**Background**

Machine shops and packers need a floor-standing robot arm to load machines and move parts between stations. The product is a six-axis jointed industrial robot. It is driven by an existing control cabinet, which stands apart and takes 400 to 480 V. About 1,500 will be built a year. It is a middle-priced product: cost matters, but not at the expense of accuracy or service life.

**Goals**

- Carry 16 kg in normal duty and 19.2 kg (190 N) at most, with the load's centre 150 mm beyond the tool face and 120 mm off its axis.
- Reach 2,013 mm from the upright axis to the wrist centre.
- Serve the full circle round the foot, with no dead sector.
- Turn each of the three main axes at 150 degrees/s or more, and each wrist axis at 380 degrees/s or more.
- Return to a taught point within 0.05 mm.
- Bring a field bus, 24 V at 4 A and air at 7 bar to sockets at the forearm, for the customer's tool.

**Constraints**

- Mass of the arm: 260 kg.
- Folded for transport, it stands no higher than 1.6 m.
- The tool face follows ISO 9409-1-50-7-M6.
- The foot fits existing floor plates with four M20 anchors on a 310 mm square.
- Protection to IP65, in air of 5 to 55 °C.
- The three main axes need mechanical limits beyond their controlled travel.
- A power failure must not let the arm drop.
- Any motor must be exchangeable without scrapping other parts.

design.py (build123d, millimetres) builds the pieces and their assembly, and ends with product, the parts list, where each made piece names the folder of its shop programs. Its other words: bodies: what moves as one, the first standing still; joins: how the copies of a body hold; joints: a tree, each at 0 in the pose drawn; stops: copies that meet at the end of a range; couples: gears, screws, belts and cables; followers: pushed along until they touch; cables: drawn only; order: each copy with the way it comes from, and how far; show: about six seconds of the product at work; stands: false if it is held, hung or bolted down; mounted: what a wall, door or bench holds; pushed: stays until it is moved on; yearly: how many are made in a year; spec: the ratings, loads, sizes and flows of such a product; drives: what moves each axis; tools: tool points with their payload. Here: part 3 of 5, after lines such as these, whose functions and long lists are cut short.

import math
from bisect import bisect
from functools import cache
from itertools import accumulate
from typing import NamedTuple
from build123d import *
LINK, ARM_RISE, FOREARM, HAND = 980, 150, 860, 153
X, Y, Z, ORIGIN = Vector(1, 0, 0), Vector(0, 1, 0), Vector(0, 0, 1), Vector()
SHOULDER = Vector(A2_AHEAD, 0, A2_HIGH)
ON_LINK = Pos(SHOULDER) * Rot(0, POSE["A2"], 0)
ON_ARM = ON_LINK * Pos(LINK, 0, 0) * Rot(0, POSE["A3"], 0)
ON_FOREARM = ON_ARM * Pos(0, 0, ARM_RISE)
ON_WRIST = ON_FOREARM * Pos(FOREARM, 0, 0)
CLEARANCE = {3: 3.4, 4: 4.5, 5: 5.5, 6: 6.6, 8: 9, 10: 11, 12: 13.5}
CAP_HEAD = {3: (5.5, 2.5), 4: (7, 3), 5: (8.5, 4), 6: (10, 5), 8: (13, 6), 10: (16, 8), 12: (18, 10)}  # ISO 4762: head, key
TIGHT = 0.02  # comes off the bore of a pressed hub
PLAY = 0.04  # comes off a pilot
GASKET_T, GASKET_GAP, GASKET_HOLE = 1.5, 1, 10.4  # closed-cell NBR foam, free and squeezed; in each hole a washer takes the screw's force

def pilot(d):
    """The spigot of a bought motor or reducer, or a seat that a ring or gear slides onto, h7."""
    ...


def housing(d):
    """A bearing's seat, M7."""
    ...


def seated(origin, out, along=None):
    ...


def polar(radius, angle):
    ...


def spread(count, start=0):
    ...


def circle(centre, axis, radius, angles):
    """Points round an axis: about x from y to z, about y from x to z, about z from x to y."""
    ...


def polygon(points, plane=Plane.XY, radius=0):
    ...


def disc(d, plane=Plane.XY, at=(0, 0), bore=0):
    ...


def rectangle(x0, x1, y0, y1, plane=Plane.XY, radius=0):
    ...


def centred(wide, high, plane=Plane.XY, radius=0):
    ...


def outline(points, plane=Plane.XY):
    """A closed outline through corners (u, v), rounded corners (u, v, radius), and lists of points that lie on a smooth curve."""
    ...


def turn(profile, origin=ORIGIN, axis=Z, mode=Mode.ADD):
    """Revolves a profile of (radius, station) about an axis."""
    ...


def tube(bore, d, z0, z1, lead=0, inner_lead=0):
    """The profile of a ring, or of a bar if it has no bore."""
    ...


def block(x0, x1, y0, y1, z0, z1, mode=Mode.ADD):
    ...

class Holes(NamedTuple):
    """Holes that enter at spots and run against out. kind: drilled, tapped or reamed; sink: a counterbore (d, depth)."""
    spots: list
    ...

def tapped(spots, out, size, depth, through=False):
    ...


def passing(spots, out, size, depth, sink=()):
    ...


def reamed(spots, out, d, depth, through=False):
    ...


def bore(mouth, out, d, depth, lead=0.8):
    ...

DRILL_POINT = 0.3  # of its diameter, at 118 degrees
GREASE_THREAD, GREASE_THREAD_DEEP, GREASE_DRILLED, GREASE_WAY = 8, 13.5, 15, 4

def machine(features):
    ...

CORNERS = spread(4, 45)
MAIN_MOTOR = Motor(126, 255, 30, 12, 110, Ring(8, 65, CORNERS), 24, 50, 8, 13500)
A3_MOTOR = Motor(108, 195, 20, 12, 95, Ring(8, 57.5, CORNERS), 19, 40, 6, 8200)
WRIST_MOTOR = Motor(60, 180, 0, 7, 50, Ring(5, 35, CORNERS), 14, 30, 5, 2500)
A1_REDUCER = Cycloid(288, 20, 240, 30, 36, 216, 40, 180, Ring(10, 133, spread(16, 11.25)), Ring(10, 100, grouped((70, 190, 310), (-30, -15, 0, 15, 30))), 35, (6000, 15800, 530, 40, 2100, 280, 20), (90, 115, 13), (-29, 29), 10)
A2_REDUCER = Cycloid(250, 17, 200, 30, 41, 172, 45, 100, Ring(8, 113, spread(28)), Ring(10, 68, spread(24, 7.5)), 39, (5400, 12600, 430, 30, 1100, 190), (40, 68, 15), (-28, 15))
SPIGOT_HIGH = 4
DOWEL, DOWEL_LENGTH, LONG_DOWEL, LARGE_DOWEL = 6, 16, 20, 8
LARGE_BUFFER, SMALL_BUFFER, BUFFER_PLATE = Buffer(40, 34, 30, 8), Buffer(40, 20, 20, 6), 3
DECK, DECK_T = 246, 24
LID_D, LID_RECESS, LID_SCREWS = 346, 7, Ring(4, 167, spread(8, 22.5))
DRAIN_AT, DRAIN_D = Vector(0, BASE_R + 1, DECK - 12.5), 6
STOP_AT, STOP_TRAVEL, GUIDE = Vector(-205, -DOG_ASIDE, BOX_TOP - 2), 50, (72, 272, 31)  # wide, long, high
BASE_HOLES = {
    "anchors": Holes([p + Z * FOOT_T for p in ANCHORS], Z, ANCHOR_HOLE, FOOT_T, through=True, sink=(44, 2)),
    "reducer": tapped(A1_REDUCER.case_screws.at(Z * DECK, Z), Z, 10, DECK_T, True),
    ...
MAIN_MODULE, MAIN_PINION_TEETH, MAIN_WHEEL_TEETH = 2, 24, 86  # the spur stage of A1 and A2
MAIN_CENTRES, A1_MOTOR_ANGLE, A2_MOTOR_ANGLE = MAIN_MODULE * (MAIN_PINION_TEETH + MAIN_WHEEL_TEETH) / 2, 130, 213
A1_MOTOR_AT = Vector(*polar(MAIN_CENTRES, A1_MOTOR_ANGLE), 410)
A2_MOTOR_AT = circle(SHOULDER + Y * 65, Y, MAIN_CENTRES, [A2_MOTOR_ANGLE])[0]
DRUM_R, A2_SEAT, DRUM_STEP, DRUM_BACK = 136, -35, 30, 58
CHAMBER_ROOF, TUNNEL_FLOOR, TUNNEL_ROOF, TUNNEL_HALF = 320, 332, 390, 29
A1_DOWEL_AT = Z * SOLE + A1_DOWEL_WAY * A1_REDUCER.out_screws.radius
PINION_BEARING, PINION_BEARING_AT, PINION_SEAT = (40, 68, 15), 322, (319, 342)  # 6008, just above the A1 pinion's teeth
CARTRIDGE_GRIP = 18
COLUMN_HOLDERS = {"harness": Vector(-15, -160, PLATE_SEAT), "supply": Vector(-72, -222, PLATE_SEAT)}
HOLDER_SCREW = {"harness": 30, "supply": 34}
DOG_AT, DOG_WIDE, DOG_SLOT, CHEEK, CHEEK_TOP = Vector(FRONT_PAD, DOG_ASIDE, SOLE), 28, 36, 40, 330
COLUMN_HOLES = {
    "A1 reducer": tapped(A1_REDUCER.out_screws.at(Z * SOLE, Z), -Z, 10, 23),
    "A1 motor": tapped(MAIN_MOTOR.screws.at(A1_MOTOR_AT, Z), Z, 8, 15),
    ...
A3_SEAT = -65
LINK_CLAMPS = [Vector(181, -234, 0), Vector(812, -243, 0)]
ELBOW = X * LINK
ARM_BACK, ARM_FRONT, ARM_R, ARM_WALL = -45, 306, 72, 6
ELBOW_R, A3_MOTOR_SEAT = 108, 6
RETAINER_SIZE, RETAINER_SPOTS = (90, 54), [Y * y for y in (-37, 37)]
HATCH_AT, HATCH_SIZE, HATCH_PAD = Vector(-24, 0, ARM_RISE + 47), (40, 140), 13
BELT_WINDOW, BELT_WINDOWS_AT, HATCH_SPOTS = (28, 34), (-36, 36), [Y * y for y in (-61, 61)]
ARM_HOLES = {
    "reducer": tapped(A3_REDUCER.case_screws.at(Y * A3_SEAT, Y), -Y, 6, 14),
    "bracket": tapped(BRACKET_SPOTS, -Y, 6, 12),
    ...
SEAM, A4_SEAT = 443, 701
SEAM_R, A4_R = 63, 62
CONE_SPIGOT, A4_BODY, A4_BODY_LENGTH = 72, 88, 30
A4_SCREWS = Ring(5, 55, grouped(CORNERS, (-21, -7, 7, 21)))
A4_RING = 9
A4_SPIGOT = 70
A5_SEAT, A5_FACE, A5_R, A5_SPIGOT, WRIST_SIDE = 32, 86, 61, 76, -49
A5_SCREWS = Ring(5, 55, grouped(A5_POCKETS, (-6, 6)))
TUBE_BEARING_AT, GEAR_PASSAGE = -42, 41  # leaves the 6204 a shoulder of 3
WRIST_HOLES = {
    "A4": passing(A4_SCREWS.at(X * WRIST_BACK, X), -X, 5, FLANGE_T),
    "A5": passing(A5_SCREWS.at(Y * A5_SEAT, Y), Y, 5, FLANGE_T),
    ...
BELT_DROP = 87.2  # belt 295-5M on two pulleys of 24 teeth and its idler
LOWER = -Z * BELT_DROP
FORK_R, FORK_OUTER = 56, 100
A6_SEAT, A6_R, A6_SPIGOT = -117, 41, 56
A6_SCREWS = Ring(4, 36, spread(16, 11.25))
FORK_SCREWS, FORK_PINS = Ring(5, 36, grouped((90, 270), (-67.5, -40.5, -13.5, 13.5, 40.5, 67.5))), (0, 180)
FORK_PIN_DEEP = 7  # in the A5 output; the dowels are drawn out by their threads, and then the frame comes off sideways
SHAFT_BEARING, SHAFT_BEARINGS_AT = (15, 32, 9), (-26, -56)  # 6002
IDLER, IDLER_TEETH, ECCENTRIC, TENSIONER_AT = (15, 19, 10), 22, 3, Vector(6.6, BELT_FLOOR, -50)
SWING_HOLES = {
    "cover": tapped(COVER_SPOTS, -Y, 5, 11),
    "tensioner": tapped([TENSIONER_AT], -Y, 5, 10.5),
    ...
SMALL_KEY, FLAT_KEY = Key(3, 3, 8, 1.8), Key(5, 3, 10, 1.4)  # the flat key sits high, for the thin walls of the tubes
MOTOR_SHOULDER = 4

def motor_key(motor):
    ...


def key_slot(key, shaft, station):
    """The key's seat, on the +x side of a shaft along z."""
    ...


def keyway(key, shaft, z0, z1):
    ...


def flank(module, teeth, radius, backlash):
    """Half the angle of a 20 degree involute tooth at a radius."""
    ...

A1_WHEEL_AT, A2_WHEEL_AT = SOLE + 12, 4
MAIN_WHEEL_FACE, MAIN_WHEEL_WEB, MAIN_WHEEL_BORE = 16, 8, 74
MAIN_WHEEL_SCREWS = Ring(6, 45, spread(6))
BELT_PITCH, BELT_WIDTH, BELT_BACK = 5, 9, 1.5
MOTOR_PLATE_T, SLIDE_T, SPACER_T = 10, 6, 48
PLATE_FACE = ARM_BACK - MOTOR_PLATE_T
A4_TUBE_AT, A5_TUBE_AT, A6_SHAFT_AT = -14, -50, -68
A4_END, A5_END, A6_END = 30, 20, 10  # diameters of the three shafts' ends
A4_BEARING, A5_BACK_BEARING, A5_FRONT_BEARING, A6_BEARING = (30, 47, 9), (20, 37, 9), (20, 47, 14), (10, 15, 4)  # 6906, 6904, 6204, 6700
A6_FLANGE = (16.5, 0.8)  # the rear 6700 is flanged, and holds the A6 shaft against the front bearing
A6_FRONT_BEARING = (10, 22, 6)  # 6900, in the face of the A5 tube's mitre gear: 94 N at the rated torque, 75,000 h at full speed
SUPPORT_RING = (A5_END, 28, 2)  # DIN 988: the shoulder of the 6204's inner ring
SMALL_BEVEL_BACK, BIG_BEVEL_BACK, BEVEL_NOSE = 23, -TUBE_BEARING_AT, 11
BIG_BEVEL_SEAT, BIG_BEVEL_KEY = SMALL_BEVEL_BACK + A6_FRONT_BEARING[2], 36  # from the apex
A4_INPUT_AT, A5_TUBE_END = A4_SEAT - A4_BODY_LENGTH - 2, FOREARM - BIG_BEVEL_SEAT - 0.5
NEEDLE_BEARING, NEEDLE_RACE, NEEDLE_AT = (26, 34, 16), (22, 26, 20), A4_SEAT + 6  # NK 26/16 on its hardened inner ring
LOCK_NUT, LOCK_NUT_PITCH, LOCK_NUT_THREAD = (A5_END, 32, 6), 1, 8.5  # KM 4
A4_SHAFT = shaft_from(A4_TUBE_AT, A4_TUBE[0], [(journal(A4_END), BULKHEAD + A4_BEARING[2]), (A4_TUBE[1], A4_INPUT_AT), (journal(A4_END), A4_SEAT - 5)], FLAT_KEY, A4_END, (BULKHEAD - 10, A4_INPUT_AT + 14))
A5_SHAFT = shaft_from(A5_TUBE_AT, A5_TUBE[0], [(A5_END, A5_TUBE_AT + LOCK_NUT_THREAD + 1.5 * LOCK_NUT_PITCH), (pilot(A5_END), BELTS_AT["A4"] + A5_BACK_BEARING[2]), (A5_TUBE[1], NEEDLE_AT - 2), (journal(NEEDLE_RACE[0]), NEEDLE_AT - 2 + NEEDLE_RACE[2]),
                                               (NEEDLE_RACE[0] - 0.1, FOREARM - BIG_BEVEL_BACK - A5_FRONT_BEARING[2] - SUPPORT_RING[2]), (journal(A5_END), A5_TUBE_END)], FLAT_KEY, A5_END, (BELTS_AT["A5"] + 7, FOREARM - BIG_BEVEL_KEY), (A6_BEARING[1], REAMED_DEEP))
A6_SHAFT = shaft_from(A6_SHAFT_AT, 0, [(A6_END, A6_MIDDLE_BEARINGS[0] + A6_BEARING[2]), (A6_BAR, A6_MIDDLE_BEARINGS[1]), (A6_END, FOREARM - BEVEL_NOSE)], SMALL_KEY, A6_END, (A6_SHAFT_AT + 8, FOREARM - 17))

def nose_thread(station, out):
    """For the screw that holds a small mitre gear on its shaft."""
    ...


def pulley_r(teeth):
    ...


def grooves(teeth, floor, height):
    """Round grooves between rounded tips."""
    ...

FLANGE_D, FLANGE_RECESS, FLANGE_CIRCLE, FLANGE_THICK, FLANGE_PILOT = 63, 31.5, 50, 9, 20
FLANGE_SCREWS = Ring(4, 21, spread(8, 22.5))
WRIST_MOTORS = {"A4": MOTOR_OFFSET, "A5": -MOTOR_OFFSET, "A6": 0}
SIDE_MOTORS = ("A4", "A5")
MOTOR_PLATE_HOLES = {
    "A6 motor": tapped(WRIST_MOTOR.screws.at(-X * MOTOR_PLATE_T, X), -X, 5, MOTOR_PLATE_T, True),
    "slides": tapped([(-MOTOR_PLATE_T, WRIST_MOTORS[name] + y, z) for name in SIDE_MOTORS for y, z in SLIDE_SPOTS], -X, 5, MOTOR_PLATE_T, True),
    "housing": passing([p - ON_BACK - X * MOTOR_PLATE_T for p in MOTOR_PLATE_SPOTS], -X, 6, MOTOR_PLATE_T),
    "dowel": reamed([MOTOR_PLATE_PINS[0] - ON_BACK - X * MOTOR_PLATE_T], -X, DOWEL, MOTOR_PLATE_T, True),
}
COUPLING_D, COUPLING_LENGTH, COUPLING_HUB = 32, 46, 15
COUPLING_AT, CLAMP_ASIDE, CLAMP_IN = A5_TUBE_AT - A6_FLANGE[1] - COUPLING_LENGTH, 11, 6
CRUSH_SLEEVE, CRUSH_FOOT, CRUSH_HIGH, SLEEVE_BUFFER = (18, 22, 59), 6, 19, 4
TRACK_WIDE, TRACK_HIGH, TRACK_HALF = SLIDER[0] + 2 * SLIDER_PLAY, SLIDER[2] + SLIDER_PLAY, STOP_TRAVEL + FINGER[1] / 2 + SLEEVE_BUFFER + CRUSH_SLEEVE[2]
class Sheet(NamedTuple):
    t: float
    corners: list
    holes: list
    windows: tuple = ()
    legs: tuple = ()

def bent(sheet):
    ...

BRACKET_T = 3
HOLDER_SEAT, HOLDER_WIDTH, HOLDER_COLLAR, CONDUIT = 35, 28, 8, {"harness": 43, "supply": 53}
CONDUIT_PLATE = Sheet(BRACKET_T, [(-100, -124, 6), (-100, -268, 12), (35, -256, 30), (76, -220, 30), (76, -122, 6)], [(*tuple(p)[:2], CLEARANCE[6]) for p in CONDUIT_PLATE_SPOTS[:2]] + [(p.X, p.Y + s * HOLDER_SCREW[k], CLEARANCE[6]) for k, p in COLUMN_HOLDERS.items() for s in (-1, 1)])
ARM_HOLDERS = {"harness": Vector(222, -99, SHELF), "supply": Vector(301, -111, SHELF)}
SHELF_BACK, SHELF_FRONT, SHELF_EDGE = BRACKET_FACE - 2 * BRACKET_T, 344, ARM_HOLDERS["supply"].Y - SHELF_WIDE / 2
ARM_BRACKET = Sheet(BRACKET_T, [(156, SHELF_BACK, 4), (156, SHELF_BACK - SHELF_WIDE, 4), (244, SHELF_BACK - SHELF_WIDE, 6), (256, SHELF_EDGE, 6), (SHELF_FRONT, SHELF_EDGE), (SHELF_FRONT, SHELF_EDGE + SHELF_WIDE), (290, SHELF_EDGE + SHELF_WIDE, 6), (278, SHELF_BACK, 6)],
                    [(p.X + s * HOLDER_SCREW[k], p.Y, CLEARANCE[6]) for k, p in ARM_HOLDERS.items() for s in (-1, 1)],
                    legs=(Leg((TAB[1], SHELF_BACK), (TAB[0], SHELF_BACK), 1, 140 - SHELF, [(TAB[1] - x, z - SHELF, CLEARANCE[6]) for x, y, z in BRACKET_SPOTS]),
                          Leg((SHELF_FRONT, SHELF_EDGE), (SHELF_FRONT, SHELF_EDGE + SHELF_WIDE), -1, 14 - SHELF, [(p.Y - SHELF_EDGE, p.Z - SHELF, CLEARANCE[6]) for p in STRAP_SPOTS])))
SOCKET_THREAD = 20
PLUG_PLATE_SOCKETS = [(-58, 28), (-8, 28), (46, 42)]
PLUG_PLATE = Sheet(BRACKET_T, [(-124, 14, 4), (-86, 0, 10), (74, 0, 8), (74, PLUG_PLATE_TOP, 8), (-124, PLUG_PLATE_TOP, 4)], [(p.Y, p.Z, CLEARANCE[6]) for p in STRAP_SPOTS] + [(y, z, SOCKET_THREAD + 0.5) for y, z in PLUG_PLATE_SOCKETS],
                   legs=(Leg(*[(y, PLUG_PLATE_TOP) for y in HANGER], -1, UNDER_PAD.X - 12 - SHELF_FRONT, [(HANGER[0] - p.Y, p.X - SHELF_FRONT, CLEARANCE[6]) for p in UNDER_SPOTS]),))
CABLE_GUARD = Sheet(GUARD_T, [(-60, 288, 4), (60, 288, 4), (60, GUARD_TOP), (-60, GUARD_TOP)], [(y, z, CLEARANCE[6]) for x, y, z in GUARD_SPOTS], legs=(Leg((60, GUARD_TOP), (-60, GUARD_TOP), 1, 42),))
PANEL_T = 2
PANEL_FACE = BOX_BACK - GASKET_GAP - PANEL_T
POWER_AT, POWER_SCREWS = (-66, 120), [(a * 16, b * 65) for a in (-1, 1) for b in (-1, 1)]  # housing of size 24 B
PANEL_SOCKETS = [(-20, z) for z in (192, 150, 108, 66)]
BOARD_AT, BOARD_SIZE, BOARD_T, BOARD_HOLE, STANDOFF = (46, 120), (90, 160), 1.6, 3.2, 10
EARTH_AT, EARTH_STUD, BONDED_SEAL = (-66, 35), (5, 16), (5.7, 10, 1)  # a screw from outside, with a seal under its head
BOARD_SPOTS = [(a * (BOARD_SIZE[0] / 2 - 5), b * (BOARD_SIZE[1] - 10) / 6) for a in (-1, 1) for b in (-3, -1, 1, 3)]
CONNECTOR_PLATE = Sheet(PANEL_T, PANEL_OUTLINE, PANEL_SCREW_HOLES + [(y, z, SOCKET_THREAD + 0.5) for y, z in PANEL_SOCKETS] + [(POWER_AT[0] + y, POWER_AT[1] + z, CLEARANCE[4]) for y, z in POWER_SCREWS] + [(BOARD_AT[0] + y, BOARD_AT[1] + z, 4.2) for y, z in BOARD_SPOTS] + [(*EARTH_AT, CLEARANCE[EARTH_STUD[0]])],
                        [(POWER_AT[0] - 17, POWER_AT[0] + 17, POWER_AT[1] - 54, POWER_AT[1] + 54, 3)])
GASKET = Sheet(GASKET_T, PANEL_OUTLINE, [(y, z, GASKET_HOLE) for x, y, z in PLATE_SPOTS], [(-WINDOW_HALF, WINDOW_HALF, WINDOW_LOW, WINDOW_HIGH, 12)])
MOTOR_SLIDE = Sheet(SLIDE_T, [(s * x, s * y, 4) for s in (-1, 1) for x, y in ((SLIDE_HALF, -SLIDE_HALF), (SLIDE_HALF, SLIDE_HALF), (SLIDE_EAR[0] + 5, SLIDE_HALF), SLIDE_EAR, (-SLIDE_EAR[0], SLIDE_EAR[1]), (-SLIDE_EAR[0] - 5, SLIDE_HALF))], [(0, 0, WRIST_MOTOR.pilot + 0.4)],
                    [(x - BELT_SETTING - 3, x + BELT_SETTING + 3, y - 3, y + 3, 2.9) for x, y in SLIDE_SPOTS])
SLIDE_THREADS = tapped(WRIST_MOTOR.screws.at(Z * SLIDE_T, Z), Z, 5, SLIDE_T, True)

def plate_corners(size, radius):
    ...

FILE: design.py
RETAINER = Sheet(2, plate_corners(RETAINER_SIZE, RETAINER_SIZE[1] / 2 - 0.5), [(0, 0, 42), *[(p.Y, 0, CLEARANCE[5]) for p in RETAINER_SPOTS]])
HATCH = Sheet(BRACKET_T, plate_corners(HATCH_SIZE[::-1], 6), [(p.Y, 0, CLEARANCE[5]) for p in HATCH_SPOTS])
HATCH_OPENING = plate_corners((BELT_WINDOW[1] + 2 * BELT_WINDOWS_AT[1], BELT_WINDOW[0]), 6.5)
HATCH_GASKET = Sheet(GASKET_T, HATCH.corners, [(p.Y, 0, GASKET_HOLE) for p in HATCH_SPOTS])


def make_bearing_retainer():
    return bent(RETAINER)


def make_belt_hatch():
    return bent(HATCH)


def make_hatch_gasket():
    with BuildPart() as part:
        add(bent(HATCH_GASKET))
        extrude(outline(HATCH_OPENING), GASKET_T, dir=Z, mode=Mode.SUBTRACT)
    return part.part


def make_motor_slide():
    with BuildPart() as part:
        add(bent(MOTOR_SLIDE))
        machine([SLIDE_THREADS])
    return part.part


def make_conduit_plate():
    return bent(CONDUIT_PLATE)


def make_arm_bracket():
    return bent(ARM_BRACKET)


def make_plug_plate():
    return bent(PLUG_PLATE)


def make_cable_guard():
    return bent(CABLE_GUARD)


def make_connector_plate():
    return bent(CONNECTOR_PLATE)


CLAMP_AT, CLAMP_THICK = Vector(-100, 0, 45), 24
CLAMP_SPOTS = [(CLAMP_AT.X, y) for y in (-28, 28)]
LID_HOLES = [(x, y, CLEARANCE[4]) for x, y in [polar(LID_SCREWS.radius, a) for a in LID_SCREWS.angles] + CLAMP_SPOTS]


def make_base_lid():
    with BuildPart() as part:
        extrude(disc(LID_D), PANEL_T)
        machine([Holes([Vector(x, y, PANEL_T)], Z, d, PANEL_T) for x, y, d in LID_HOLES])
    return part.part


def make_gasket():
    return bent(GASKET)


def make_resolver_board():
    wide, high = BOARD_SIZE
    return bent(Sheet(BOARD_T, [(-wide / 2, -high / 2), (wide / 2, -high / 2), (wide / 2, high / 2), (-wide / 2, high / 2)], [(x, y, BOARD_HOLE) for x, y in BOARD_SPOTS]))


# ---- Bought pieces
def turned(profile, *features):
    with BuildPart() as part:
        turn(profile)
        machine(features)
    return part.part


def hexagon(across, z):
    with BuildSketch(Plane.XY.offset(z)) as sketch:
        RegularPolygon(across / 2, 6, major_radius=False)
    return sketch.sketch


@cache
def make_screw(size, length):
    head, key = CAP_HEAD[size]
    with BuildPart() as part:
        turn([(0, -length), (size / 2 - 0.4, -length), (size / 2, 0.4 - length), (size / 2, 0), (head / 2, 0), (head / 2, 0.9 * size), (head / 2 - 0.1 * size, size), (0, size)])
        extrude(hexagon(key, 0.45 * size), size, mode=Mode.SUBTRACT)
    return part.part


@cache
def make_set_screw(size, length):
    with BuildPart() as part:
        turn([(0, -length), (size / 2 - 0.45, -length), (size / 2, 0.5 - length), (size / 2, 0), (0, 0)])
        extrude(hexagon(size / 2, 0), -0.4 * length, mode=Mode.SUBTRACT)
    return part.part


GREASE_PLUG, DOG_POINT = 12, (5.5, 4.3)  # its length; its point, across and long
GREASE_PLUG_SUNK = GREASE_DRILLED + DRILL_POINT * (WRIST_HOLES["grease"].pilot - GREASE_WAY) - GREASE_PLUG


@cache
def make_grease_plug():
    """The chamfer of its point is drawn tight on the seat."""
    r, dog, root = GREASE_THREAD / 2, DOG_POINT[0] / 2, DOG_POINT[1] - GREASE_PLUG
    with BuildPart() as part:
        turn([(0, -GREASE_PLUG), (GREASE_WAY / 2, -GREASE_PLUG), (dog, DRILL_POINT * (DOG_POINT[0] - GREASE_WAY) - GREASE_PLUG), (dog, root), (r - 0.5, root), (r, root + 0.5), (r, 0), (0, 0)])
        extrude(hexagon(r, 0), -r, mode=Mode.SUBTRACT)
    return part.part


@cache
def make_nut(size, across, height):
    with BuildPart() as part:
        extrude(hexagon(across, 0), height)
        turn(tube(0, size, 0, height), mode=Mode.SUBTRACT)
    return part.part


@cache
def make_ring(bore, d, height, lead=0):
    return turned(tube(bore, d, 0, height, lead))


def make_shim(shaft, d, thick):
    return make_ring(shaft + 0.1, d, thick)


def make_rod(size, length):
    return turned(tube(0, size, -length, 0, 0.5))


PULLING_THREAD = tapped([Z * LONG_DOWEL], Z, 4, 6)


@cache
def make_pulling_dowel():
    return turned(tube(0, DOWEL + TIGHT / 2, 0, LONG_DOWEL, 0.4), PULLING_THREAD)  # m6


DIAMOND_D, DIAMOND_LAND, DIAMOND_WAIST = DOWEL - PLAY, 1.2, 4.6


def make_diamond_dowel():
    """Its nose bears on two lands, and is free by 0.1 each way along x, toward the round dowel."""
    land = math.sqrt(DIAMOND_D**2 - DIAMOND_LAND**2) / 2
    flank = [(DIAMOND_LAND / 2, land), (DIAMOND_WAIST / 2, 0), (DIAMOND_LAND / 2, -land), (DOWEL, -DOWEL), (DOWEL, DOWEL)]
    with BuildPart() as part:
        add(make_pulling_dowel())
        turn(tube(DIAMOND_D, 2 * DOWEL, 0, FORK_PIN_DEEP), mode=Mode.SUBTRACT)
        for s in (-1, 1):
            extrude(polygon([(s * x, s * y) for x, y in flank]), FORK_PIN_DEEP, dir=Z, mode=Mode.SUBTRACT)
    return part.part


@cache
def make_o_ring(bore, cord):
    with BuildPart() as part:
        Torus((bore + cord) / 2, cord / 2)
    return part.part


def race_split(size):
    return size[0] + {SHAFT_BEARING: 0.32, A5_FRONT_BEARING: 0.32, A6_FRONT_BEARING: 0.55}.get(size, 0.45) * (size[1] - size[0])


def race_corner(size):
    return 1 if size == A5_FRONT_BEARING else 0.3


def ball_row(size, play, mode):
    """The balls of the open bearing, drawn as one ring. They alone hold its floating outer ring."""
    if size == PINION_BEARING:
        with Locations(Z * size[2] / 2):
            Torus(race_split(size) / 2, size[2] / 4 + play, mode=mode)


def make_inner_ring(size):
    with BuildPart() as part:
        turn(tube(size[0], race_split(size), 0, size[2], inner_lead=race_corner(size) * (size == A5_FRONT_BEARING)))
        ball_row(size, 0, Mode.ADD)
    return part.part


def make_outer_ring(size):
    with BuildPart() as part:
        turn(tube(race_split(size) + 0.1, size[1], 0, size[2], race_corner(size)))
        ball_row(size, 0.05, Mode.SUBTRACT)
    return part.part


@cache
def make_flanged_ring(size):
    (flange, thick), inner, r, wide = A6_FLANGE, race_split(size) / 2 + 0.05, size[1] / 2, size[2]
    return turned([(inner, 0), (flange / 2, 0), (flange / 2, thick), (r, thick), (r, wide - 0.2), (r - 0.2, wide), (inner, wide)])


def make_idler():
    return turned(tube(IDLER[1] + 0.1, 2 * pulley_r(IDLER_TEETH), 0, IDLER[2]), grooves(IDLER_TEETH, 0, IDLER[2]))


def make_lock_nut():
    bore, d, high = LOCK_NUT
    with BuildPart() as part:
        turn(tube(bore, d, 0, high, 0.5))
        with PolarLocations(d / 2, 4):
            Box(4, 4, 3 * high, mode=Mode.SUBTRACT)
    return part.part


@cache
def make_buffer(buffer):
    """It stands on z = 0; its screw bears on the plate."""
    with BuildPart() as part:
        extrude(centred(buffer.length, buffer.width), buffer.high, dir=Z)
        fillet(part.edges().filter_by(Axis.Y).group_by(Axis.Z)[-1], 6)
        machine([passing([Z * buffer.high], Z, buffer.screw, buffer.high, (CAP_HEAD[buffer.screw][0] + 1, buffer.high - BUFFER_PLATE))])
    return part.part


@cache
def make_sleeve_buffer():
    """Its stem, drawn free, is pushed into the mouth of a crush sleeve."""
    stem, r = CRUSH_SLEEVE[0] / 2 + 0.15, CRUSH_SLEEVE[1] / 2
    return turned([(0, -5), (stem - 1, -5), (stem, -4), (stem, 0), (r, 0), (r, SLEEVE_BUFFER, 2), (0, SLEEVE_BUFFER)])


@cache
def make_cartridge(reach):
    """Its pin is drawn home. The zeroing probe pushes it out by 8 at most, to feel the notch."""
    thread = CARTRIDGE_GRIP - 1
    with BuildPart() as part:
        turn([(0, -reach), (2, 1 - reach), (2, 2 - reach), (4, 2 - reach), (4, 1 - thread), (5, 1 - thread), (5, 0), (7, 0), (7, 3, 1), (0, 3)])
        extrude(hexagon(5, 0.5), 3, mode=Mode.SUBTRACT)
    return part.part


@cache
def make_circlip(bore, groove, thick):
    with BuildPart() as part:
        turn(tube(bore - 5, groove, 0, thick))
        block(0, groove, -4, 4, 0, thick, Mode.SUBTRACT)
    return part.part


@cache
def make_key(key):
    with BuildPart() as part:
        with BuildSketch():
            SlotOverall(key.length, key.width)
        extrude(amount=key.height)
    return part.part


def fitted_key(key, shaft, station):
    add(key_slot(key, shaft, station).floor * make_key(key))


@cache
def make_oil_plug(thread=12, length=10, head=17, height=3, key=6):
    """An oil plug: a round head on a thread that points to -z."""
    with BuildPart() as part:
        turn([(0, -length), (thread / 2, -length), (thread / 2, 0), (head / 2, 0), (head / 2, height, 1), (0, height)])
        extrude(hexagon(key, 0.5), height, mode=Mode.SUBTRACT)
    return part.part


def male(d, pitch, z0, z1, x=0, y=0):
    return {"male": True, "d": d, "pitch": pitch, "from": (x, y, z0), "to": (x, y, z1)}


def female(*sizes):
    return male(*sizes) | {"male": False}


# Motors
PLUGS = {"power": (23, 26, -16), "resolver": (17, 22, 15)}  # thread, outside, place across the motor
PLUG_LENGTH, PLUG_THREAD = 50, 9
END_SHIELDS, MOTOR_SEAM = (0.24, 0.87), 1  # where the seams lie, as shares of the length from the back
FLUTE = 1.5  # between the seams, a groove runs along each side of the corner channels
MOTOR_LIP, MOTOR_LIP_FACE = (6, 7), 3  # the shaft seal of a motor that faces oil: height and width of its section, and its open side
MOTOR_SHARES = {"frame": 0.45, "stator": 0.24, "rotor": 0.2, "brake": 0.06, "resolver": 0.02, "bearing": 0.015}


def socket_at(motor, kind):
    return Vector(motor.side / 2 + 16, PLUGS[kind][2], 36 - motor.length)


def motor_inside(motor):
    """Journal, bearing and stator diameters, a bearing's width, and where the two bearings begin."""
    wide = motor.side // 9 + 2
    return motor.shaft + 6, motor.side // 2 + 4, round(0.78 * motor.side), wide, (-6 - wide, -round(0.86 * motor.length))


def shaft_thread(motor):
    return tapped([Z * motor.shaft_length], Z, 8 if motor.shaft > 20 else 5, 20 if motor.shaft > 20 else 15)


def motor_seal(motor):
    return motor.pilot + 3, 2.5


def shaft_seal(motor):
    neck = motor_inside(motor)[0]
    return neck, neck + 2 * MOTOR_LIP[0], MOTOR_LIP[1]

@cache
def make_motor_frame(motor):
    half, n, size = motor.side / 2, motor.length, motor.screws.size
    neck, race, stator, wide, (front, back) = motor_inside(motor)
    notch = motor.screws.radius * math.sqrt(0.5) - CAP_HEAD[size][0] / 2 - 1
    with BuildPart() as part:
        extrude(rectangle(-half, half, -half, half, radius=motor.side / 10), -motor.flange)
        turn(tube(0, pilot(motor.pilot), 0, 3))
        with BuildSketch(Plane.XY.offset(-n)) as body:
            Rectangle(motor.side, motor.side)
            for a in CORNERS:
                add(rectangle(notch, half + 20, notch, half + 20, radius=size).rotate(Axis.Z, a - 45), mode=Mode.SUBTRACT)
        extrude(body.sketch, n - motor.flange, dir=Z)
        chamfer(part.edges().group_by(Axis.Z)[0], motor.side / 40)
        with BuildSketch(Plane.XY.offset(-n)) as seam:
            Rectangle(motor.side + 2, motor.side + 2)
            offset(body.sketch_local, -MOTOR_SEAM, kind=Kind.INTERSECTION, mode=Mode.SUBTRACT)
        for share in END_SHIELDS:
            extrude(Pos(0, 0, share * n) * seam.sketch, MOTOR_SEAM, dir=Z, mode=Mode.SUBTRACT)
        with BuildSketch(Plane.XY.offset(-n * (1 - END_SHIELDS[0]))) as flutes:
            with PolarLocations(half, 4), GridLocations(1, 2 * (notch - 3 * FLUTE), 1, 2):
                Rectangle(2 * FLUTE, FLUTE)
        extrude(flutes.sketch, n * (END_SHIELDS[1] - END_SHIELDS[0]) + MOTOR_SEAM / 2, dir=Z, mode=Mode.SUBTRACT)
        if motor.cap:
            turn(tube(0, 0.42 * motor.side, -n - motor.cap, 1 - n, 2))
            turn(tube(motor.pilot + 2, motor.pilot + 8.8, -1.9, 0), mode=Mode.SUBTRACT)
            turn(tube(0, shaft_seal(motor)[1], MOTOR_LIP_FACE - MOTOR_LIP[1], MOTOR_LIP_FACE), mode=Mode.SUBTRACT)
        for kind, (thread, outside, y) in PLUGS.items():
            at = socket_at(motor, kind)
            extrude(rectangle(half - 1, at.X + outside / 2, y - outside / 2, y + outside / 2, Plane.XY.offset(at.Z), 5), -26)
            turn(tube(0, thread, 0, PLUG_THREAD), at)
        turn([(0, 3), (0, 4 - n), (race / 2 + 4, 4 - n), (race / 2 + 4, back - 2), (race / 2 - 2, back - 2), (race / 2 - 2, back), (race / 2, back), (race / 2, back + wide), (stator / 2, back + wide), (stator / 2, front), (race / 2, front), (race / 2, front + wide), (neck / 2 + 0.3, front + wide), (neck / 2 + 0.3, 3)], mode=Mode.SUBTRACT)
        machine([passing(motor.screws.at(ORIGIN, Z), Z, size, motor.flange)])
    return part.part


@cache
def make_motor_stator(motor):
    stator, n = motor_inside(motor)[2], motor.length
    r, gap = stator / 2, round(0.24 * motor.side) + 0.5
    return turned([(gap, -0.55 * n), (gap + 2, -0.55 * n), (gap + 2, -0.61 * n, 2), (r - 2, -0.61 * n, 2), (r - 2, -0.55 * n), (r, -0.55 * n), (r, -0.22 * n), (r - 2, -0.22 * n), (r - 2, -0.16 * n, 2), (gap + 2, -0.16 * n, 2), (gap + 2, -0.22 * n), (gap, -0.22 * n)])


@cache
def make_motor_rotor(motor):
    neck, race, stator, wide, (front, back) = motor_inside(motor)
    j, n, magnets = neck / 2, motor.length, round(0.24 * motor.side)
    with BuildPart() as part:
        turn([(0, 6 - n), (j + 1.5, 6 - n), (j + 1.5, back - 4), (j, back - 4), (j, -0.67 * n), (stator / 2 - 4, -0.67 * n), (stator / 2 - 4, -0.65 * n), (j, -0.65 * n), (j, -0.55 * n), (magnets, -0.55 * n), (magnets, -0.22 * n), (j + 2, -0.22 * n), (j + 2, front - 0.05), (j, front - 0.05), (j, MOTOR_SHOULDER), (motor.shaft / 2 - 0.005, MOTOR_SHOULDER), (motor.shaft / 2 - 0.005, motor.shaft_length - 0.5), (motor.shaft / 2 - 0.5, motor.shaft_length), (0, motor.shaft_length)])
        fitted_key(motor_key(motor), motor.shaft, motor.shaft_length / 2 + 2)
        machine([shaft_thread(motor)])
    return part.part


@cache
def make_motor_brake(motor):
    neck, race, stator, wide, (front, back) = motor_inside(motor)
    return turned(tube(neck + 4, stator, back + wide + 1, -0.67 * motor.length - 0.2))


@cache
def make_motor_resolver(motor):
    neck, race, stator, wide, (front, back) = motor_inside(motor)
    return turned(tube(neck + 3.6, race + 8, 6 - motor.length, back - 4))


def make_motor_bearing(motor):
    neck, race, stator, wide, places = motor_inside(motor)
    return make_ring(neck + 0.06, race, wide)


def make_motor_shaft_seal(motor):
    return Pos(0, 0, MOTOR_LIP_FACE) * FLIP * make_lip_seal(*shaft_seal(motor))


@cache
def make_plug(kind):
    thread, outside, y = PLUGS[kind]
    r = outside / 2
    return turned([(thread / 2, 0), (r, 0), (r, 16), (r - 1.5, 17), (r - 1.5, 38), (r - 0.5, 38), (r - 0.5, PLUG_LENGTH - 3), (r - 4, PLUG_LENGTH), (0, PLUG_LENGTH), (0, PLUG_THREAD + 1), (thread / 2, PLUG_THREAD + 1)])


# Cycloidal reducers: pins, discs and cranks stay undrawn
RACE, RACE_WIDE, LIP_WIDE = 7, 14, 8
A1_HOLLOW, TUBE_SEAL, A1_INPUT_SEAL = 67, 80, 110
INPUT_WEB = 13
CARRIER_SEAL = (182, 2)  # between the A1 carrier and the column, inside the ring of screws
# The A1 oil runs from the gear chamber through the input's bearings, the carrier's window and the case's hole to a groove between two O-rings, which the drain meets.
DRAIN_LEVEL = DRAIN_AT.Z - DECK
A1_CASE_DRAIN = Holes([Vector(0, A1_REDUCER.body / 2, DRAIN_LEVEL)], Y, DRAIN_D, 13)
A1_WINDOW = Holes(circle(Z * (DRAIN_LEVEL + 1), Z, A1_REDUCER.carrier / 2, [10]), Vector(*polar(1, 10)), 8, 60)


def main_bearings(unit):
    return [-unit.back, unit.collar - LIP_WIDE - RACE_WIDE - 2]


def case_seal(unit):
    return unit.body - 4.6, 3


def case_seals_at(unit):
    return (DRAIN_LEVEL - 7.5, DRAIN_LEVEL + 7.5) if unit.skirt else (-7,)


@cache
def make_reducer_case(unit):
    c, b, f, end = unit.carrier / 2, pilot(unit.body) / 2, unit.flange / 2, -unit.back - unit.skirt
    back, front = main_bearings(unit)
    with BuildPart() as part:
        turn([(c + RACE, end), (b - 1, end), (b, end + 1), (b, 0), (f, 0), (f, unit.flange_t, 1.5), (b, unit.flange_t), (b, unit.collar, 2), (c + RACE, unit.collar), (c + RACE, front), (c + 0.5, front), (c + 0.5, back + RACE_WIDE), (c + RACE, back + RACE_WIDE)])
        for z in case_seals_at(unit):
            turn(tube(case_seal(unit)[0], unit.flange, z - 2, z + 2), mode=Mode.SUBTRACT)
        if unit.skirt:
            turn(tube(unit.body - 5, unit.flange, DRAIN_LEVEL - 3.5, DRAIN_LEVEL + 3.5), mode=Mode.SUBTRACT)
            machine([A1_CASE_DRAIN])
        machine([passing(unit.case_screws.at(Z * unit.flange_t, Z), Z, unit.case_screws.size, unit.flange_t)])
    return part.part


def input_seats(unit, inside, shoulder):
    """The seats of the input's bearings from the back forward: in the carrier, or inside them on the input."""
    r = unit.input_bearing[not inside] / 2 if unit.input_bearing else 0
    return [p for z in unit.input_bearings_at for p in ((shoulder, z), (r, z), (r, z + unit.input_bearing[2]), (shoulder, z + unit.input_bearing[2]))]


def output_threads(unit):
    return tapped(unit.out_screws.at(Z * unit.face, Z), Z, unit.out_screws.size, 15)


@cache
def make_reducer_carrier(unit, dowel):
    c, s, top = unit.carrier / 2, pilot(unit.spigot) / 2, unit.face + SPIGOT_HIGH
    hole, floor = (unit.input_bearing[1] / 2 - 5, 35) if unit.input_bearing else (A3_MOTOR.shaft / 2 + 9, 22)
    return turned([(hole, -unit.back), (c, -unit.back), (c, unit.face), (s, unit.face), (s, top - 0.5), (s - 0.5, top), (0, top), (0, floor), (hole, floor), *input_seats(unit, False, hole)[::-1]], output_threads(unit), reamed([(dowel, 0, top)], Z, DOWEL, DOWEL_LENGTH / 2))


A1_BOTTOM = -A1_REDUCER.back - A1_REDUCER.skirt
A1_CARRIER_HOLES = passing(A1_REDUCER.out_screws.at(Z * A1_BOTTOM, Z), -Z, 10, A1_REDUCER.face - A1_BOTTOM)


def make_hollow_carrier():
    unit = A1_REDUCER
    c, s, top, hole = unit.carrier / 2, pilot(unit.spigot) / 2, unit.face + SPIGOT_HIGH, unit.input_bearing[1] / 2 - 4
    middle, floor, lip = sum(CARRIER_SEAL) / 2, unit.face - 1.5, A1_BOTTOM + LIP_WIDE + 1
    groove = [(middle + 1.35, unit.face), (middle + 1.35, floor), (middle - 1.35, floor), (middle - 1.35, unit.face)]
    return turned([(hole, lip), (A1_INPUT_SEAL / 2, lip), (A1_INPUT_SEAL / 2, A1_BOTTOM), (c, A1_BOTTOM), (c, unit.face), *groove, (s, unit.face), (s, top - 0.5), (s - 0.5, top), (hole, top), *input_seats(unit, False, hole)[::-1]],
                  A1_CARRIER_HOLES, A1_WINDOW, reamed([A1_DOWEL_AT - Z * DECK], Z, DOWEL, DOWEL_LENGTH / 2))


HUB_THREADS = tapped(MAIN_WHEEL_SCREWS.at(ORIGIN, Z), Z, 6, 7.5, True)


def wheel_hub(bore, d, far_end):
    """A reducer's input: the main wheel sits on z = 0."""
    s = (MAIN_WHEEL_BORE - PLAY) / 2
    return turned([*far_end, (d / 2, -7.5), (52, -7.5), (52, 0), (s, 0), (s, 5.5), (s - 0.5, 6), (bore / 2, 6)], HUB_THREADS)


def make_a1_input():
    hub, lift = A1_REDUCER.input_bearing[0], DECK - A1_WHEEL_AT
    lip = A1_BOTTOM + LIP_WIDE
    far_end = [(A1_HOLLOW / 2, lip), (TUBE_SEAL / 2, lip), (TUBE_SEAL / 2, A1_BOTTOM), (hub / 2, A1_BOTTOM), *input_seats(A1_REDUCER, True, hub / 2 + 3)[2:]]
    return wheel_hub(A1_HOLLOW, hub + 6, [(r, z + lift) for r, z in far_end])


def make_a2_input():
    shoulder, end = A2_REDUCER.input_bearing[0] / 2 + 3, A2_REDUCER.input_bearings_at[-1] + A2_REDUCER.input_bearing[2] + 3
    far_end = [(0, end), (shoulder, end), *input_seats(A2_REDUCER, True, shoulder)[::-1]]
    return wheel_hub(0, 2 * shoulder, [(r, A2_SEAT - A2_WHEEL_AT - z) for r, z in far_end])


@cache
def make_input_gear(motor, gap):
    """Keyed and screwed on the motor's shaft, whose flange lies gap behind the reducer's seat."""
    start, end, r, b, size = MOTOR_SHOULDER - gap, motor.shaft_length - gap, motor.shaft / 2 + 8.5, motor.shaft / 2, shaft_thread(motor).d
    with BuildPart() as part:
        turn([(b + 1, start), (r, start), (r, 20), (r - 1, 21), (0, 21), (0, end + 2), (b, end + 2), (b, start + 1)])
        keyway(motor_key(motor), motor.shaft, start, end)
        machine([passing([Z * 21], Z, size, 21 - end, (2 * size, 21 - end - INPUT_WEB))])
    return part.part


def make_main_bearing(unit):
    return make_ring(unit.carrier + 0.06, unit.carrier + 2 * RACE, RACE_WIDE)


@cache
def make_lip_seal(shaft, d, wide=LIP_WIDE):
    """Drawn free: its lip stands inside the shaft. The open side, on z = 0, faces the oil."""
    c, across, along = shaft / 2, min(1, (d - shaft) / 2 / RACE), wide / 8
    lip = [(1, 8), (-0.9, 3), (-0.9, 2), (1.5, 1.5), (2.5, 6), (4, 6), (4, 0)]
    return turned([(d / 2, 0), (d / 2, wide), *((c + u * across, v * along) for u, v in lip)])


# Strain wave reducers: the case bears on z = 0, the output faces +z; teeth stay undrawn
A5_LENGTH, A6_LENGTH = A5_FACE - A5_SEAT, HAND + A6_SEAT - FLANGE_THICK
A6_CASE = A6_LENGTH - 1
A4_INPUT_BACK = A4_INPUT_AT - A4_SEAT + 1  # the hollow input is located in its unit, and the A4 tube slides in it
A4_PILOT, A4_NOSE, A5_PILOT, A6_PILOT = ((d - PLAY) / 2 for d in (A4_BODY, A4_SPIGOT, A5_SPIGOT, A6_SPIGOT))
WAVE_HOLES = {
    ("A4", "case"): [tapped(A4_SCREWS.at(ORIGIN, Z), -Z, 5, A4_RING - 0.3, True)],
    ("A4", "output"): [tapped(A4_SCREWS.at(Z * 2 * A4_RING, Z), Z, 5, A4_RING - 0.2, True)],
    ("A5", "case"): [tapped(A5_SCREWS.at(ORIGIN, Z), -Z, 5, 10)],
    ("A5", "output"): [tapped(FORK_SCREWS.at(Z * A5_LENGTH, Z), Z, 5, 10), reamed(circle(Z * A5_LENGTH, Z, FORK_SCREWS.radius, FORK_PINS), Z, DOWEL, FORK_PIN_DEEP)],
    ("A6", "case"): [passing(A6_SCREWS.at(Z * A6_CASE, Z), Z, 4, A6_CASE)],
    ("A6", "input"): [nose_thread(A6_SEAT + BELT_DROP + BEVEL_NOSE, -Z)],
    ("A6", "output"): [tapped(FLANGE_SCREWS.at(Z * A6_LENGTH, Z), Z, 4, 7)],
}
# The mitre gears slide onto the inputs of A5 and A6, so that no press loads a reducer's bearings. Keys drive them; a set screw and an end screw hold them on their shims.
WAVE_PROFILES = {
    ("A4", "case"): [(22.1, -A4_BODY_LENGTH), (A4_PILOT, -A4_BODY_LENGTH), (A4_PILOT, 0), (A4_R, 0), (A4_R, A4_RING - 0.3), (50, A4_RING - 0.3), (50, 13.2), (48, 13.2), (48, 0.7), (37, 0.7), (37, -25), (22.1, -25)],
    ("A4", "bearing"): tube(76.06, 96, 0.7, A4_RING - 0.3),
    ("A4", "output"): [(34.5, -23), (36.5, -23), (36.5, 1.2), (38, 1.2), (38, A4_RING + 0.2), (43, A4_RING + 0.2), (43, 13.7), (50.5, 13.7), (50.5, A4_RING + 0.2), (A4_R, A4_RING + 0.2), (A4_R, 2 * A4_RING), (A4_NOSE, 2 * A4_RING), (A4_NOSE, 2 * A4_RING + SPIGOT_HIGH),
                       (housing(NEEDLE_BEARING[1]) / 2, 2 * A4_RING + SPIGOT_HIGH), (housing(NEEDLE_BEARING[1]) / 2, 6), (34.5, 6)],
    ("A4", "input"): [(A4_END / 2 + PLAY, A4_INPUT_BACK), (22, A4_INPUT_BACK), (22, -24.95), (25, -24.95), (25, -22), (34.3, -22), (34.3, -10), (22, -10), (22, 5.95), (18, 5.95), (18, 3), (A4_END / 2 + PLAY, 3)],
    ("A5", "case"): [(18, -SPIGOT_HIGH), (A5_PILOT, -SPIGOT_HIGH), (A5_PILOT, 0), [(A5_R, 0), (60, 24), (56.5, 46)], (52, 46), (52, 28.5), (44, 28.5), (44, 16), (12.05, 16), (12.05, 11), (18, 11)],
    ("A5", "bearing"): tube(84.06, 104, 28.5, 40.5),
    ("A5", "output"): [(41, 18), (43.5, 18), (43.5, 27.5), (42, 27.5), (42, 46.5), (FORK_R, 46.5), (FORK_R - 0.5, A5_LENGTH), (0, A5_LENGTH), (0, 30), (41, 30)],
    ("A5", "input"): [(0, -10), (pilot(A5_END) / 2 - 0.5, -10), (pilot(A5_END) / 2, -9.5), (pilot(A5_END) / 2, BIG_BEVEL_BACK - A5_SEAT), (12, BIG_BEVEL_BACK - A5_SEAT), (12, 19), (40.8, 19), (40.8, 29), (0, 29)],
    ("A6", "case"): [(6.55, -6), (A6_PILOT, -6), (A6_PILOT, 0), (A6_R, 0), (A6_R, A6_CASE), (31.5, A6_CASE), (31.5, 12.5), (28, 12.5), (28, 2), (6.55, 2)],
    ("A6", "bearing"): tube(52.06, 63, 12.5, 21.5),
    ("A6", "output"): [(25.5, 4), (27.5, 4), (27.5, 11), (26, 12), (26, A6_LENGTH), (FLANGE_PILOT / 2, A6_LENGTH), (FLANGE_PILOT / 2, A6_LENGTH - 3.5), (0, A6_LENGTH - 3.5), (0, 13), (25.5, 13)],
    ("A6", "input"): [(0, A6_SEAT + BELT_DROP + BEVEL_NOSE), (pilot(A6_END) / 2 - 0.4, A6_SEAT + BELT_DROP + BEVEL_NOSE), (pilot(A6_END) / 2, A6_SEAT + BELT_DROP + BEVEL_NOSE + 0.4), (pilot(A6_END) / 2, A6_SEAT + BELT_DROP + SMALL_BEVEL_BACK), (6.5, A6_SEAT + BELT_DROP + SMALL_BEVEL_BACK), (6.5, 4), (25.3, 4), (25.3, 12), (0, 12)],
}
WAVE_SEALS = {"A4": ((86, 96, 4), A4_RING + 0.2), "A5": ((84, 104, 5), 41), "A6": ((52, 63, 4), 22)}  # sizes, station
INPUT_KEY_SEATS = {"A5": key_slot(FLAT_KEY, A5_END, BIG_BEVEL_KEY - A5_SEAT), "A6": key_slot(SMALL_KEY, A6_END, A6_SEAT + BELT_DROP + 17)}
WAVE_RATIO = 50
WAVE_GRAMS = {"A4": (850, 1050, 170, 420, 6), "A5": (1500, 950, 270, 450, 14), "A6": (500, 190, 70, 140, 4)}  # case, output, bearing, input, seal


def make_wave(axis, part_name):
    with BuildPart() as part:
        turn(WAVE_PROFILES[axis, part_name])
        machine(WAVE_HOLES.get((axis, part_name), ()))
        if (axis, part_name) == ("A4", "input"):
            keyway(FLAT_KEY, A4_END, -40, 10)
        elif part_name == "input":
            machine([INPUT_KEY_SEATS[axis]])
    return part.part


# A shim behind each mitre gear, chosen from 0.2 to 0.8, sets its mounting distance for 0.08 of backlash a mesh: 0.025 at the load's centre for A5, and 0.03 for A6.
BEVEL_MODULE, BEVEL_FACE, BEVEL_BACKLASH, SHIM = 1.5, 6, 0.04, 0.5
SMALL_SHIM, LARGE_SHIM = (A6_END, 16, SHIM), (*SUPPORT_RING[:2], SHIM)
SMALL_BEVEL, BIG_BEVEL = (18, A6_END, 18, SMALL_BEVEL_BACK - SHIM, SMALL_KEY), (26, A5_END, 32, BIG_BEVEL_BACK - SHIM, FLAT_KEY)
SMALL_BEVEL_FRONT = 10.4
TUBE_GEAR_THREAD, A5_GEAR_THREAD = (tapped([(0, 16, z)], Y, 4, 6.5, True) for z in (BIG_BEVEL_KEY, 25.5))  # behind the bearing's seat; ahead of the reducer's case


@cache
def make_mitre_gear(teeth, shaft, hub, back, key, on_tube=False):
    """The apex is the origin, the hub points to +z, and a tooth stands on +x. The big pair's tips are trimmed to pass the wrist body; the one on the tube has a bearing's seat in its face."""
    m, root2 = BEVEL_MODULE, math.sqrt(2)
    heel = m * teeth / root2
    toe = heel - BEVEL_FACE
    on_cone = lambda far, high: ((far + high * far / heel) / root2, (far - high * far / heel) / root2)
    front, rear, bore_r = tuple(round(v, 1) for v in on_cone(toe, -1.6 * m)), on_cone(heel, -1.9 * m), (shaft - TIGHT / 2) / 2
    side = [polar(heel + h * m, 180 / (teeth * root2) - flank(m, teeth * root2, heel + h * m, BEVEL_BACKLASH)) for h in (-1.25, 0, 1.15)]

    def gap(size):
        with BuildSketch(Plane((0, 0, heel * root2 * size), x_dir=(1, 0, -1), z_dir=(1, 0, 1))) as sketch:
            with BuildLine():
                for s in (-1, 1):
                    ThreePointArc(*[(u * size, s * v * size) for u, v in side])
                for u, v in (side[0], side[-1]):
                    Line((u * size, -v * size), (u * size, v * size))
            make_face()
        return sketch.sketch

    with BuildPart() as part:
        turn([(bore_r, front[1]), front, on_cone(toe, m), on_cone(heel, m), rear, (hub / 2, rear[1]), (hub / 2, back), (bore_r, back)])
        cutter = loft([gap(0.55), gap(1.1)], ruled=True, mode=Mode.PRIVATE)
        add([cutter.rotate(Axis.Z, a) for a in spread(teeth, 180 / teeth)], mode=Mode.SUBTRACT)
        keyway(key, shaft, BIG_BEVEL_SEAT if on_tube else 0, back)
        if shaft == A5_END:
            turn(tube(GEAR_PASSAGE - 0.6, GEAR_PASSAGE + 2, 0, back), mode=Mode.SUBTRACT)
            machine([TUBE_GEAR_THREAD, bore(Z * front[1], -Z, housing(A6_FRONT_BEARING[1]), BIG_BEVEL_SEAT - front[1], 0.3)] if on_tube else [A5_GEAR_THREAD])
    return part.part


def make_belt(*wheels):
    """Round wheels (x, y, teeth), anticlockwise. Its teeth, which lie in their grooves, are left off"""
    wheels = [(Vector(x, y), pulley_r(teeth)) for x, y, teeth in wheels]
    runs = list(zip(wheels, wheels[1:] + wheels[:1]))
    outs = [(b - a).normalized().rotate(Axis.Z, -math.degrees(math.acos((ra - rb) / (b - a).length))) for (a, ra), (b, rb) in runs]
    with BuildPart() as part:
        with BuildSketch():
            for thick, mode in ((BELT_BACK, Mode.ADD), (0, Mode.SUBTRACT)):
                with BuildLine():
                    for ((a, ra), (b, rb)), out, then in zip(runs, outs, outs[1:] + outs[:1]):
                        run = Line(a + out * (ra + thick), b + out * (rb + thick))
                        TangentArc(run @ 1, b + then * (rb + thick), tangent=run % 1)
                make_face(mode=mode)
        extrude(amount=BELT_WIDTH)
    return part.part


CLAMP_SLIT, CLAMP_STATIONS = 1, (CLAMP_IN, COUPLING_LENGTH - 1 - CLAMP_IN)
COUPLING_HOLES = passing([(COUPLING_D / 2, CLAMP_ASIDE, z) for z in CLAMP_STATIONS], X, 4, COUPLING_D / 2, (7.4, COUPLING_D / 2 - 3))
COUPLING_THREADS = tapped([(-CLAMP_SLIT / 2, CLAMP_ASIDE, z) for z in CLAMP_STATIONS], X, 4, COUPLING_D / 2, True)


def make_coupling():
    """Each slit hub is drawn shut on its shaft; the front one lies against the rear bearing. The thin wall of the bellows is drawn thick"""
    r, b, small, n = COUPLING_D / 2, WRIST_MOTOR.shaft / 2, A6_END / 2, COUPLING_LENGTH - 1
    back, front = COUPLING_HUB, n - COUPLING_HUB
    folds = [p for z in range(back + 1, front, 3) for p in ((r - 4, z - 1), (r - 4, z), (r - 0.5, z), (r - 0.5, z + 1), (r - 4, z + 1))]
    with BuildPart() as part:
        turn([(b + 0.5, 0), (r, 0), (r, back), *folds, (r - 4, front), (r, front), (r, n), (6, n), (6, n + 1), (small, n + 1), (small, front), (r - 5.5, front), (r - 5.5, back), (b, back), (b, 0.5)])
        keyway(motor_key(WRIST_MOTOR), WRIST_MOTOR.shaft, 0, back)
        keyway(SMALL_KEY, A6_END, front, n + 1)
        for z in CLAMP_STATIONS:
            inward = math.copysign(1, n / 2 - z)
            end, root = z - inward * (CLAMP_IN + 1), z + inward * CLAMP_IN
            block(-CLAMP_SLIT / 2, CLAMP_SLIT / 2, 0, r, *sorted((end, root)), Mode.SUBTRACT)
            block(-r, r, 0, r, root - CLAMP_SLIT / 2, root + CLAMP_SLIT / 2, Mode.SUBTRACT)
        machine([COUPLING_HOLES, COUPLING_THREADS])
    return part.part


def holder_high(kind):
    return CONDUIT[kind] / 2 + 10.5


@cache
def make_holder(kind, collar=0):
    """Conduit holder: it stands on z = 0 and the conduit runs along x. That at the supply conduit's upper end has a collar. Its hinge, and the ribs with which those at the conduits' ends grip, are left off"""
    high, screw = holder_high(kind), HOLDER_SCREW[kind]
    side = Plane.YZ.offset(-HOLDER_WIDTH / 2)
    with BuildPart() as part:
        extrude(rectangle(-screw - 7, screw + 7, 0, HOLDER_SEAT, side, 3), HOLDER_WIDTH, dir=X)
        extrude(disc(2 * high - 1, side, (0, high)), HOLDER_WIDTH, dir=X)
        extrude(rectangle(-9, 9, high, 2 * high + 4, side.offset(4), 3), HOLDER_WIDTH - 8, dir=X)
        if collar:
            turn(tube(0, CONDUIT[kind] + 11, -HOLDER_WIDTH / 2 - collar, 0, 1.5), Z * high, X)
        extrude(disc(CONDUIT[kind] + 1, side.offset(-collar), (0, high)), HOLDER_WIDTH + collar, dir=X, mode=Mode.SUBTRACT)
        machine([passing([(0, s * screw, 2 * high) for s in (-1, 1)], Z, 6, 2 * high, (11, 2 * high - HOLDER_SEAT))])
    return part.part


# The harness in the base and the column: each cable's diameter, and its place in the bundle, up and across at the grommet
BUNDLE = {"A1 power": (13, 15, 12), "A1 resolver": (6, 8, 21), "A2 power": (13, 0, 12), "A2 resolver": (6, -9, 21), "A3 power": (12, 4, -3), "A3 resolver": (6, -18, 8),
          "A4 power": (10, -9, -11), "A4 resolver": (6, -20, -1), "A5 power": (10, 3, -17), "A5 resolver": (6, -19, -10), "A6 power": (10, -9, 1), "A6 resolver": (6, -7, -22),
          "tool bus": (6, 13, -19), "tool power": (7, 19, -12), "air": (8, 17, -2), "earth": (5, -14, 15)}
BUNDLE_BEND = 40
GROMMET_AT, GROMMET_THICK = Vector(-118, 0, (TUNNEL_FLOOR + TUNNEL_ROOF) / 2), 15
CLAMP_THREADS = tapped([(y, LID_RECESS - CLAMP_AT.Z, CLAMP_THICK / 2) for x, y in CLAMP_SPOTS], -Y, 4, 12)


def cable_block(sketch, thick, up, *features):
    with BuildPart() as part:
        extrude(sketch, thick, dir=Z)
        machine([*[Holes([Vector(across, up * along, thick)], Z, d, thick) for d, along, across in BUNDLE.values()], *features])
    return part.part


def make_grommet():
    half = TUNNEL_HALF + 0.8
    return cable_block(rectangle(-half, half, -half, half, radius=8.8), GROMMET_THICK, 1)


def make_cable_clamp():
    return cable_block(rectangle(-35, 35, LID_RECESS - CLAMP_AT.Z, 30, radius=2), CLAMP_THICK, -1, CLAMP_THREADS)


@cache
def make_panel_socket(bore=0):
    """With a bore, it is the air line's bulkhead coupling."""
    r, b = SOCKET_THREAD / 2, bore / 2
    return turned([(b, -14), (r, -14), (r, 0), (15, 0), (15, 5), (12, 5), (12, 14), (13.5, 14), (13.5, 30), (12, 32), (b, 32)])


POWER_THREADS = tapped([(x, y, 0) for x, y in POWER_SCREWS], -Z, 4, 8)


def make_power_socket():
    with BuildPart() as part:
        extrude(rectangle(-22, 22, -71, 71, radius=4), 11)
        extrude(rectangle(-20, 20, -58, 58, radius=6), 30)
        extrude(rectangle(-16, 16, -52, 52, radius=3), -12)
        machine([POWER_THREADS])
    return part.part


def make_name_plate():
    with BuildPart() as part:
        extrude(rectangle(-21, 21, -8, 8, radius=2), 0.8)
    return part.part


# ---- Where the pieces sit
HERE = Location()
ALONG_ARM = lambda x, y=0, key=Z: ON_FOREARM * seated((x, y, 0), X, key)
BACKWARD = lambda x, key=Z: ON_FOREARM * seated((x, 0, 0), -X, key)
FLIP = Rot(180, 0, 0)
IN_WRIST = lambda origin, out, key=None: ON_WRIST * seated(origin, out, key)
FLAT_ON_X = lambda x: seated((x, 0, 0), X)

A1_UNIT, A2_UNIT, A3_UNIT = Pos(0, 0, DECK), seated(SHOULDER + Y * A2_SEAT, -Y), ON_ARM * seated(Y * A3_SEAT, -Y)
A2_OUTPUT, A3_OUTPUT = ON_LINK * seated(Y * A2_SEAT, -Y), ON_LINK * seated(ELBOW + Y * A3_SEAT, -Y)
A4_UNIT, A5_UNIT, A6_UNIT = ALONG_ARM(A4_SEAT), IN_WRIST(Y * A5_SEAT, Y), IN_WRIST(Z * A6_SEAT, -Z, Y)
TOWARD_A1, TOWARD_A2 = Vector(*polar(1, A1_MOTOR_ANGLE + 180)), circle(ORIGIN, Y, 1, [A2_MOTOR_ANGLE + 180])[0]
MAIN_AXES = ("A1", "A2")
MOTOR_FACES = {name: PLATE_FACE - (SLIDE_T if name in SIDE_MOTORS else SPACER_T) for name in WRIST_MOTORS}
MOTORS = {
    "A1": (MAIN_MOTOR, seated(A1_MOTOR_AT, -Z, Y)),
    "A2": (MAIN_MOTOR, seated(A2_MOTOR_AT, -Y, -X)),
    "A3": (A3_MOTOR, ON_ARM * seated(Y * A3_MOTOR_SEAT, -Y)),
    **{name: (WRIST_MOTOR, ALONG_ARM(MOTOR_FACES[name], y, -Z)) for name, y in WRIST_MOTORS.items()},
}
# Each rotor is turned so that its key, and a tooth or gap of its pinion, lies right
WHEELS = [place * Rot(0, 0, 180 / MAIN_WHEEL_TEETH) for place in (seated(Z * A1_WHEEL_AT, Z, -TOWARD_A1), seated(SHOULDER + Y * A2_WHEEL_AT, Y, -TOWARD_A2))]
ROTORS = {name: place for name, (motor, place) in MOTORS.items()} | {
    "A1": seated(A1_MOTOR_AT, -Z, TOWARD_A1),
    "A2": seated(A2_MOTOR_AT, -Y, TOWARD_A2),
    "A6": ALONG_ARM(MOTOR_FACES["A6"]),
}
ON_SHAFT = {name: place * Pos(0, 0, MOTOR_SHOULDER) for name, place in ROTORS.items()}
BEVEL_SHAFTS = [IN_WRIST(ORIGIN, -Y), IN_WRIST(LOWER, -Y)]
SHAFTS = {"A4": (A4_SHAFT, ALONG_ARM(A4_TUBE_AT, 0, Y)), "A5": (A5_SHAFT, ALONG_ARM(A5_TUBE_AT)), "A6": (A6_SHAFT, ALONG_ARM(A6_SHAFT_AT))}
ON_PLATE, ON_HATCH = ON_FOREARM * Pos(ARM_BACK, 0, 0), ON_ARM * seated(HATCH_AT, Z, Y)
SLIDES = [ALONG_ARM(MOTOR_FACES[name], WRIST_MOTORS[name], Y) for name in SIDE_MOTORS]
SLIDE_WASHERS = [ON_PLATE * p for p in MOTOR_PLATE_HOLES["slides"].seats(SLIDE_T)]
ON_COUPLING, ON_SPACER = ALONG_ARM(COUPLING_AT), BACKWARD(PLATE_FACE, Y)
ON_STOP, ON_DOG = Pos(STOP_AT), Pos(DOG_AT)
CRUSH_SLEEVES = [ON_STOP * seated((0, s * TRACK_HALF, CRUSH_HIGH), -Y * s) for s in (-1, 1)]
ON_PANEL = FLAT_ON_X(PANEL_FACE)
ON_BOARD = ON_PANEL * Pos(*BOARD_AT, STANDOFF)
ON_EARTH_SEAL = ON_PANEL * Pos(*EARTH_AT) * FLIP
ON_EARTH_STUD, ON_EARTH_WASHER = ON_EARTH_SEAL * Pos(0, 0, BONDED_SEAL[2]), ON_PANEL * Pos(*EARTH_AT, PANEL_T)
ON_POWER = ON_PANEL * Pos(*POWER_AT) * Rot(0, 180, 0)
ON_PLUG_PLATE = ON_ARM * FLAT_ON_X(SHELF_FRONT)
ON_FLANGE = A6_UNIT * Pos(0, 0, A6_LENGTH)
HOLDERS = {
    "harness": [Pos(COLUMN_HOLDERS["harness"] + Z * BRACKET_T), ON_ARM * seated(ARM_HOLDERS["harness"], -Z, Y)],
    "supply": [Pos(COLUMN_HOLDERS["supply"] + Z * BRACKET_T), ON_ARM * seated(ARM_HOLDERS["supply"], -Z, Y), *[ON_LINK * seated(p, -Y) for p in LINK_CLAMPS]],
}
SOCKETS = [ON_PANEL * Pos(y, z) * Rot(0, 180, 0) for y, z in PANEL_SOCKETS] + [ON_PLUG_PLATE * Pos(y, z, BRACKET_T) for y, z in PLUG_PLATE_SOCKETS]
AIR_SOCKETS, AIR_BORE = (3, 6), 6
SOCKET_NUTS = [p * Pos(0, 0, -(PANEL_T if k < len(PANEL_SOCKETS) else BRACKET_T)) * Rot(0, 180, 0) for k, p in enumerate(SOCKETS)]
OIL_PLUGS = COLUMN_HOLES["A1 oil"].seats() + COLUMN_HOLES["A2 oil"].seats() + [ON_ARM * p for p in ARM_HOLES["oil"].seats()] + BASE_HOLES["drain"].seats()

GREASE_PLUGS = [ON_WRIST * holes["grease"].seats(-GREASE_PLUG_SUNK)[0] for holes in (WRIST_HOLES, SWING_HOLES)]
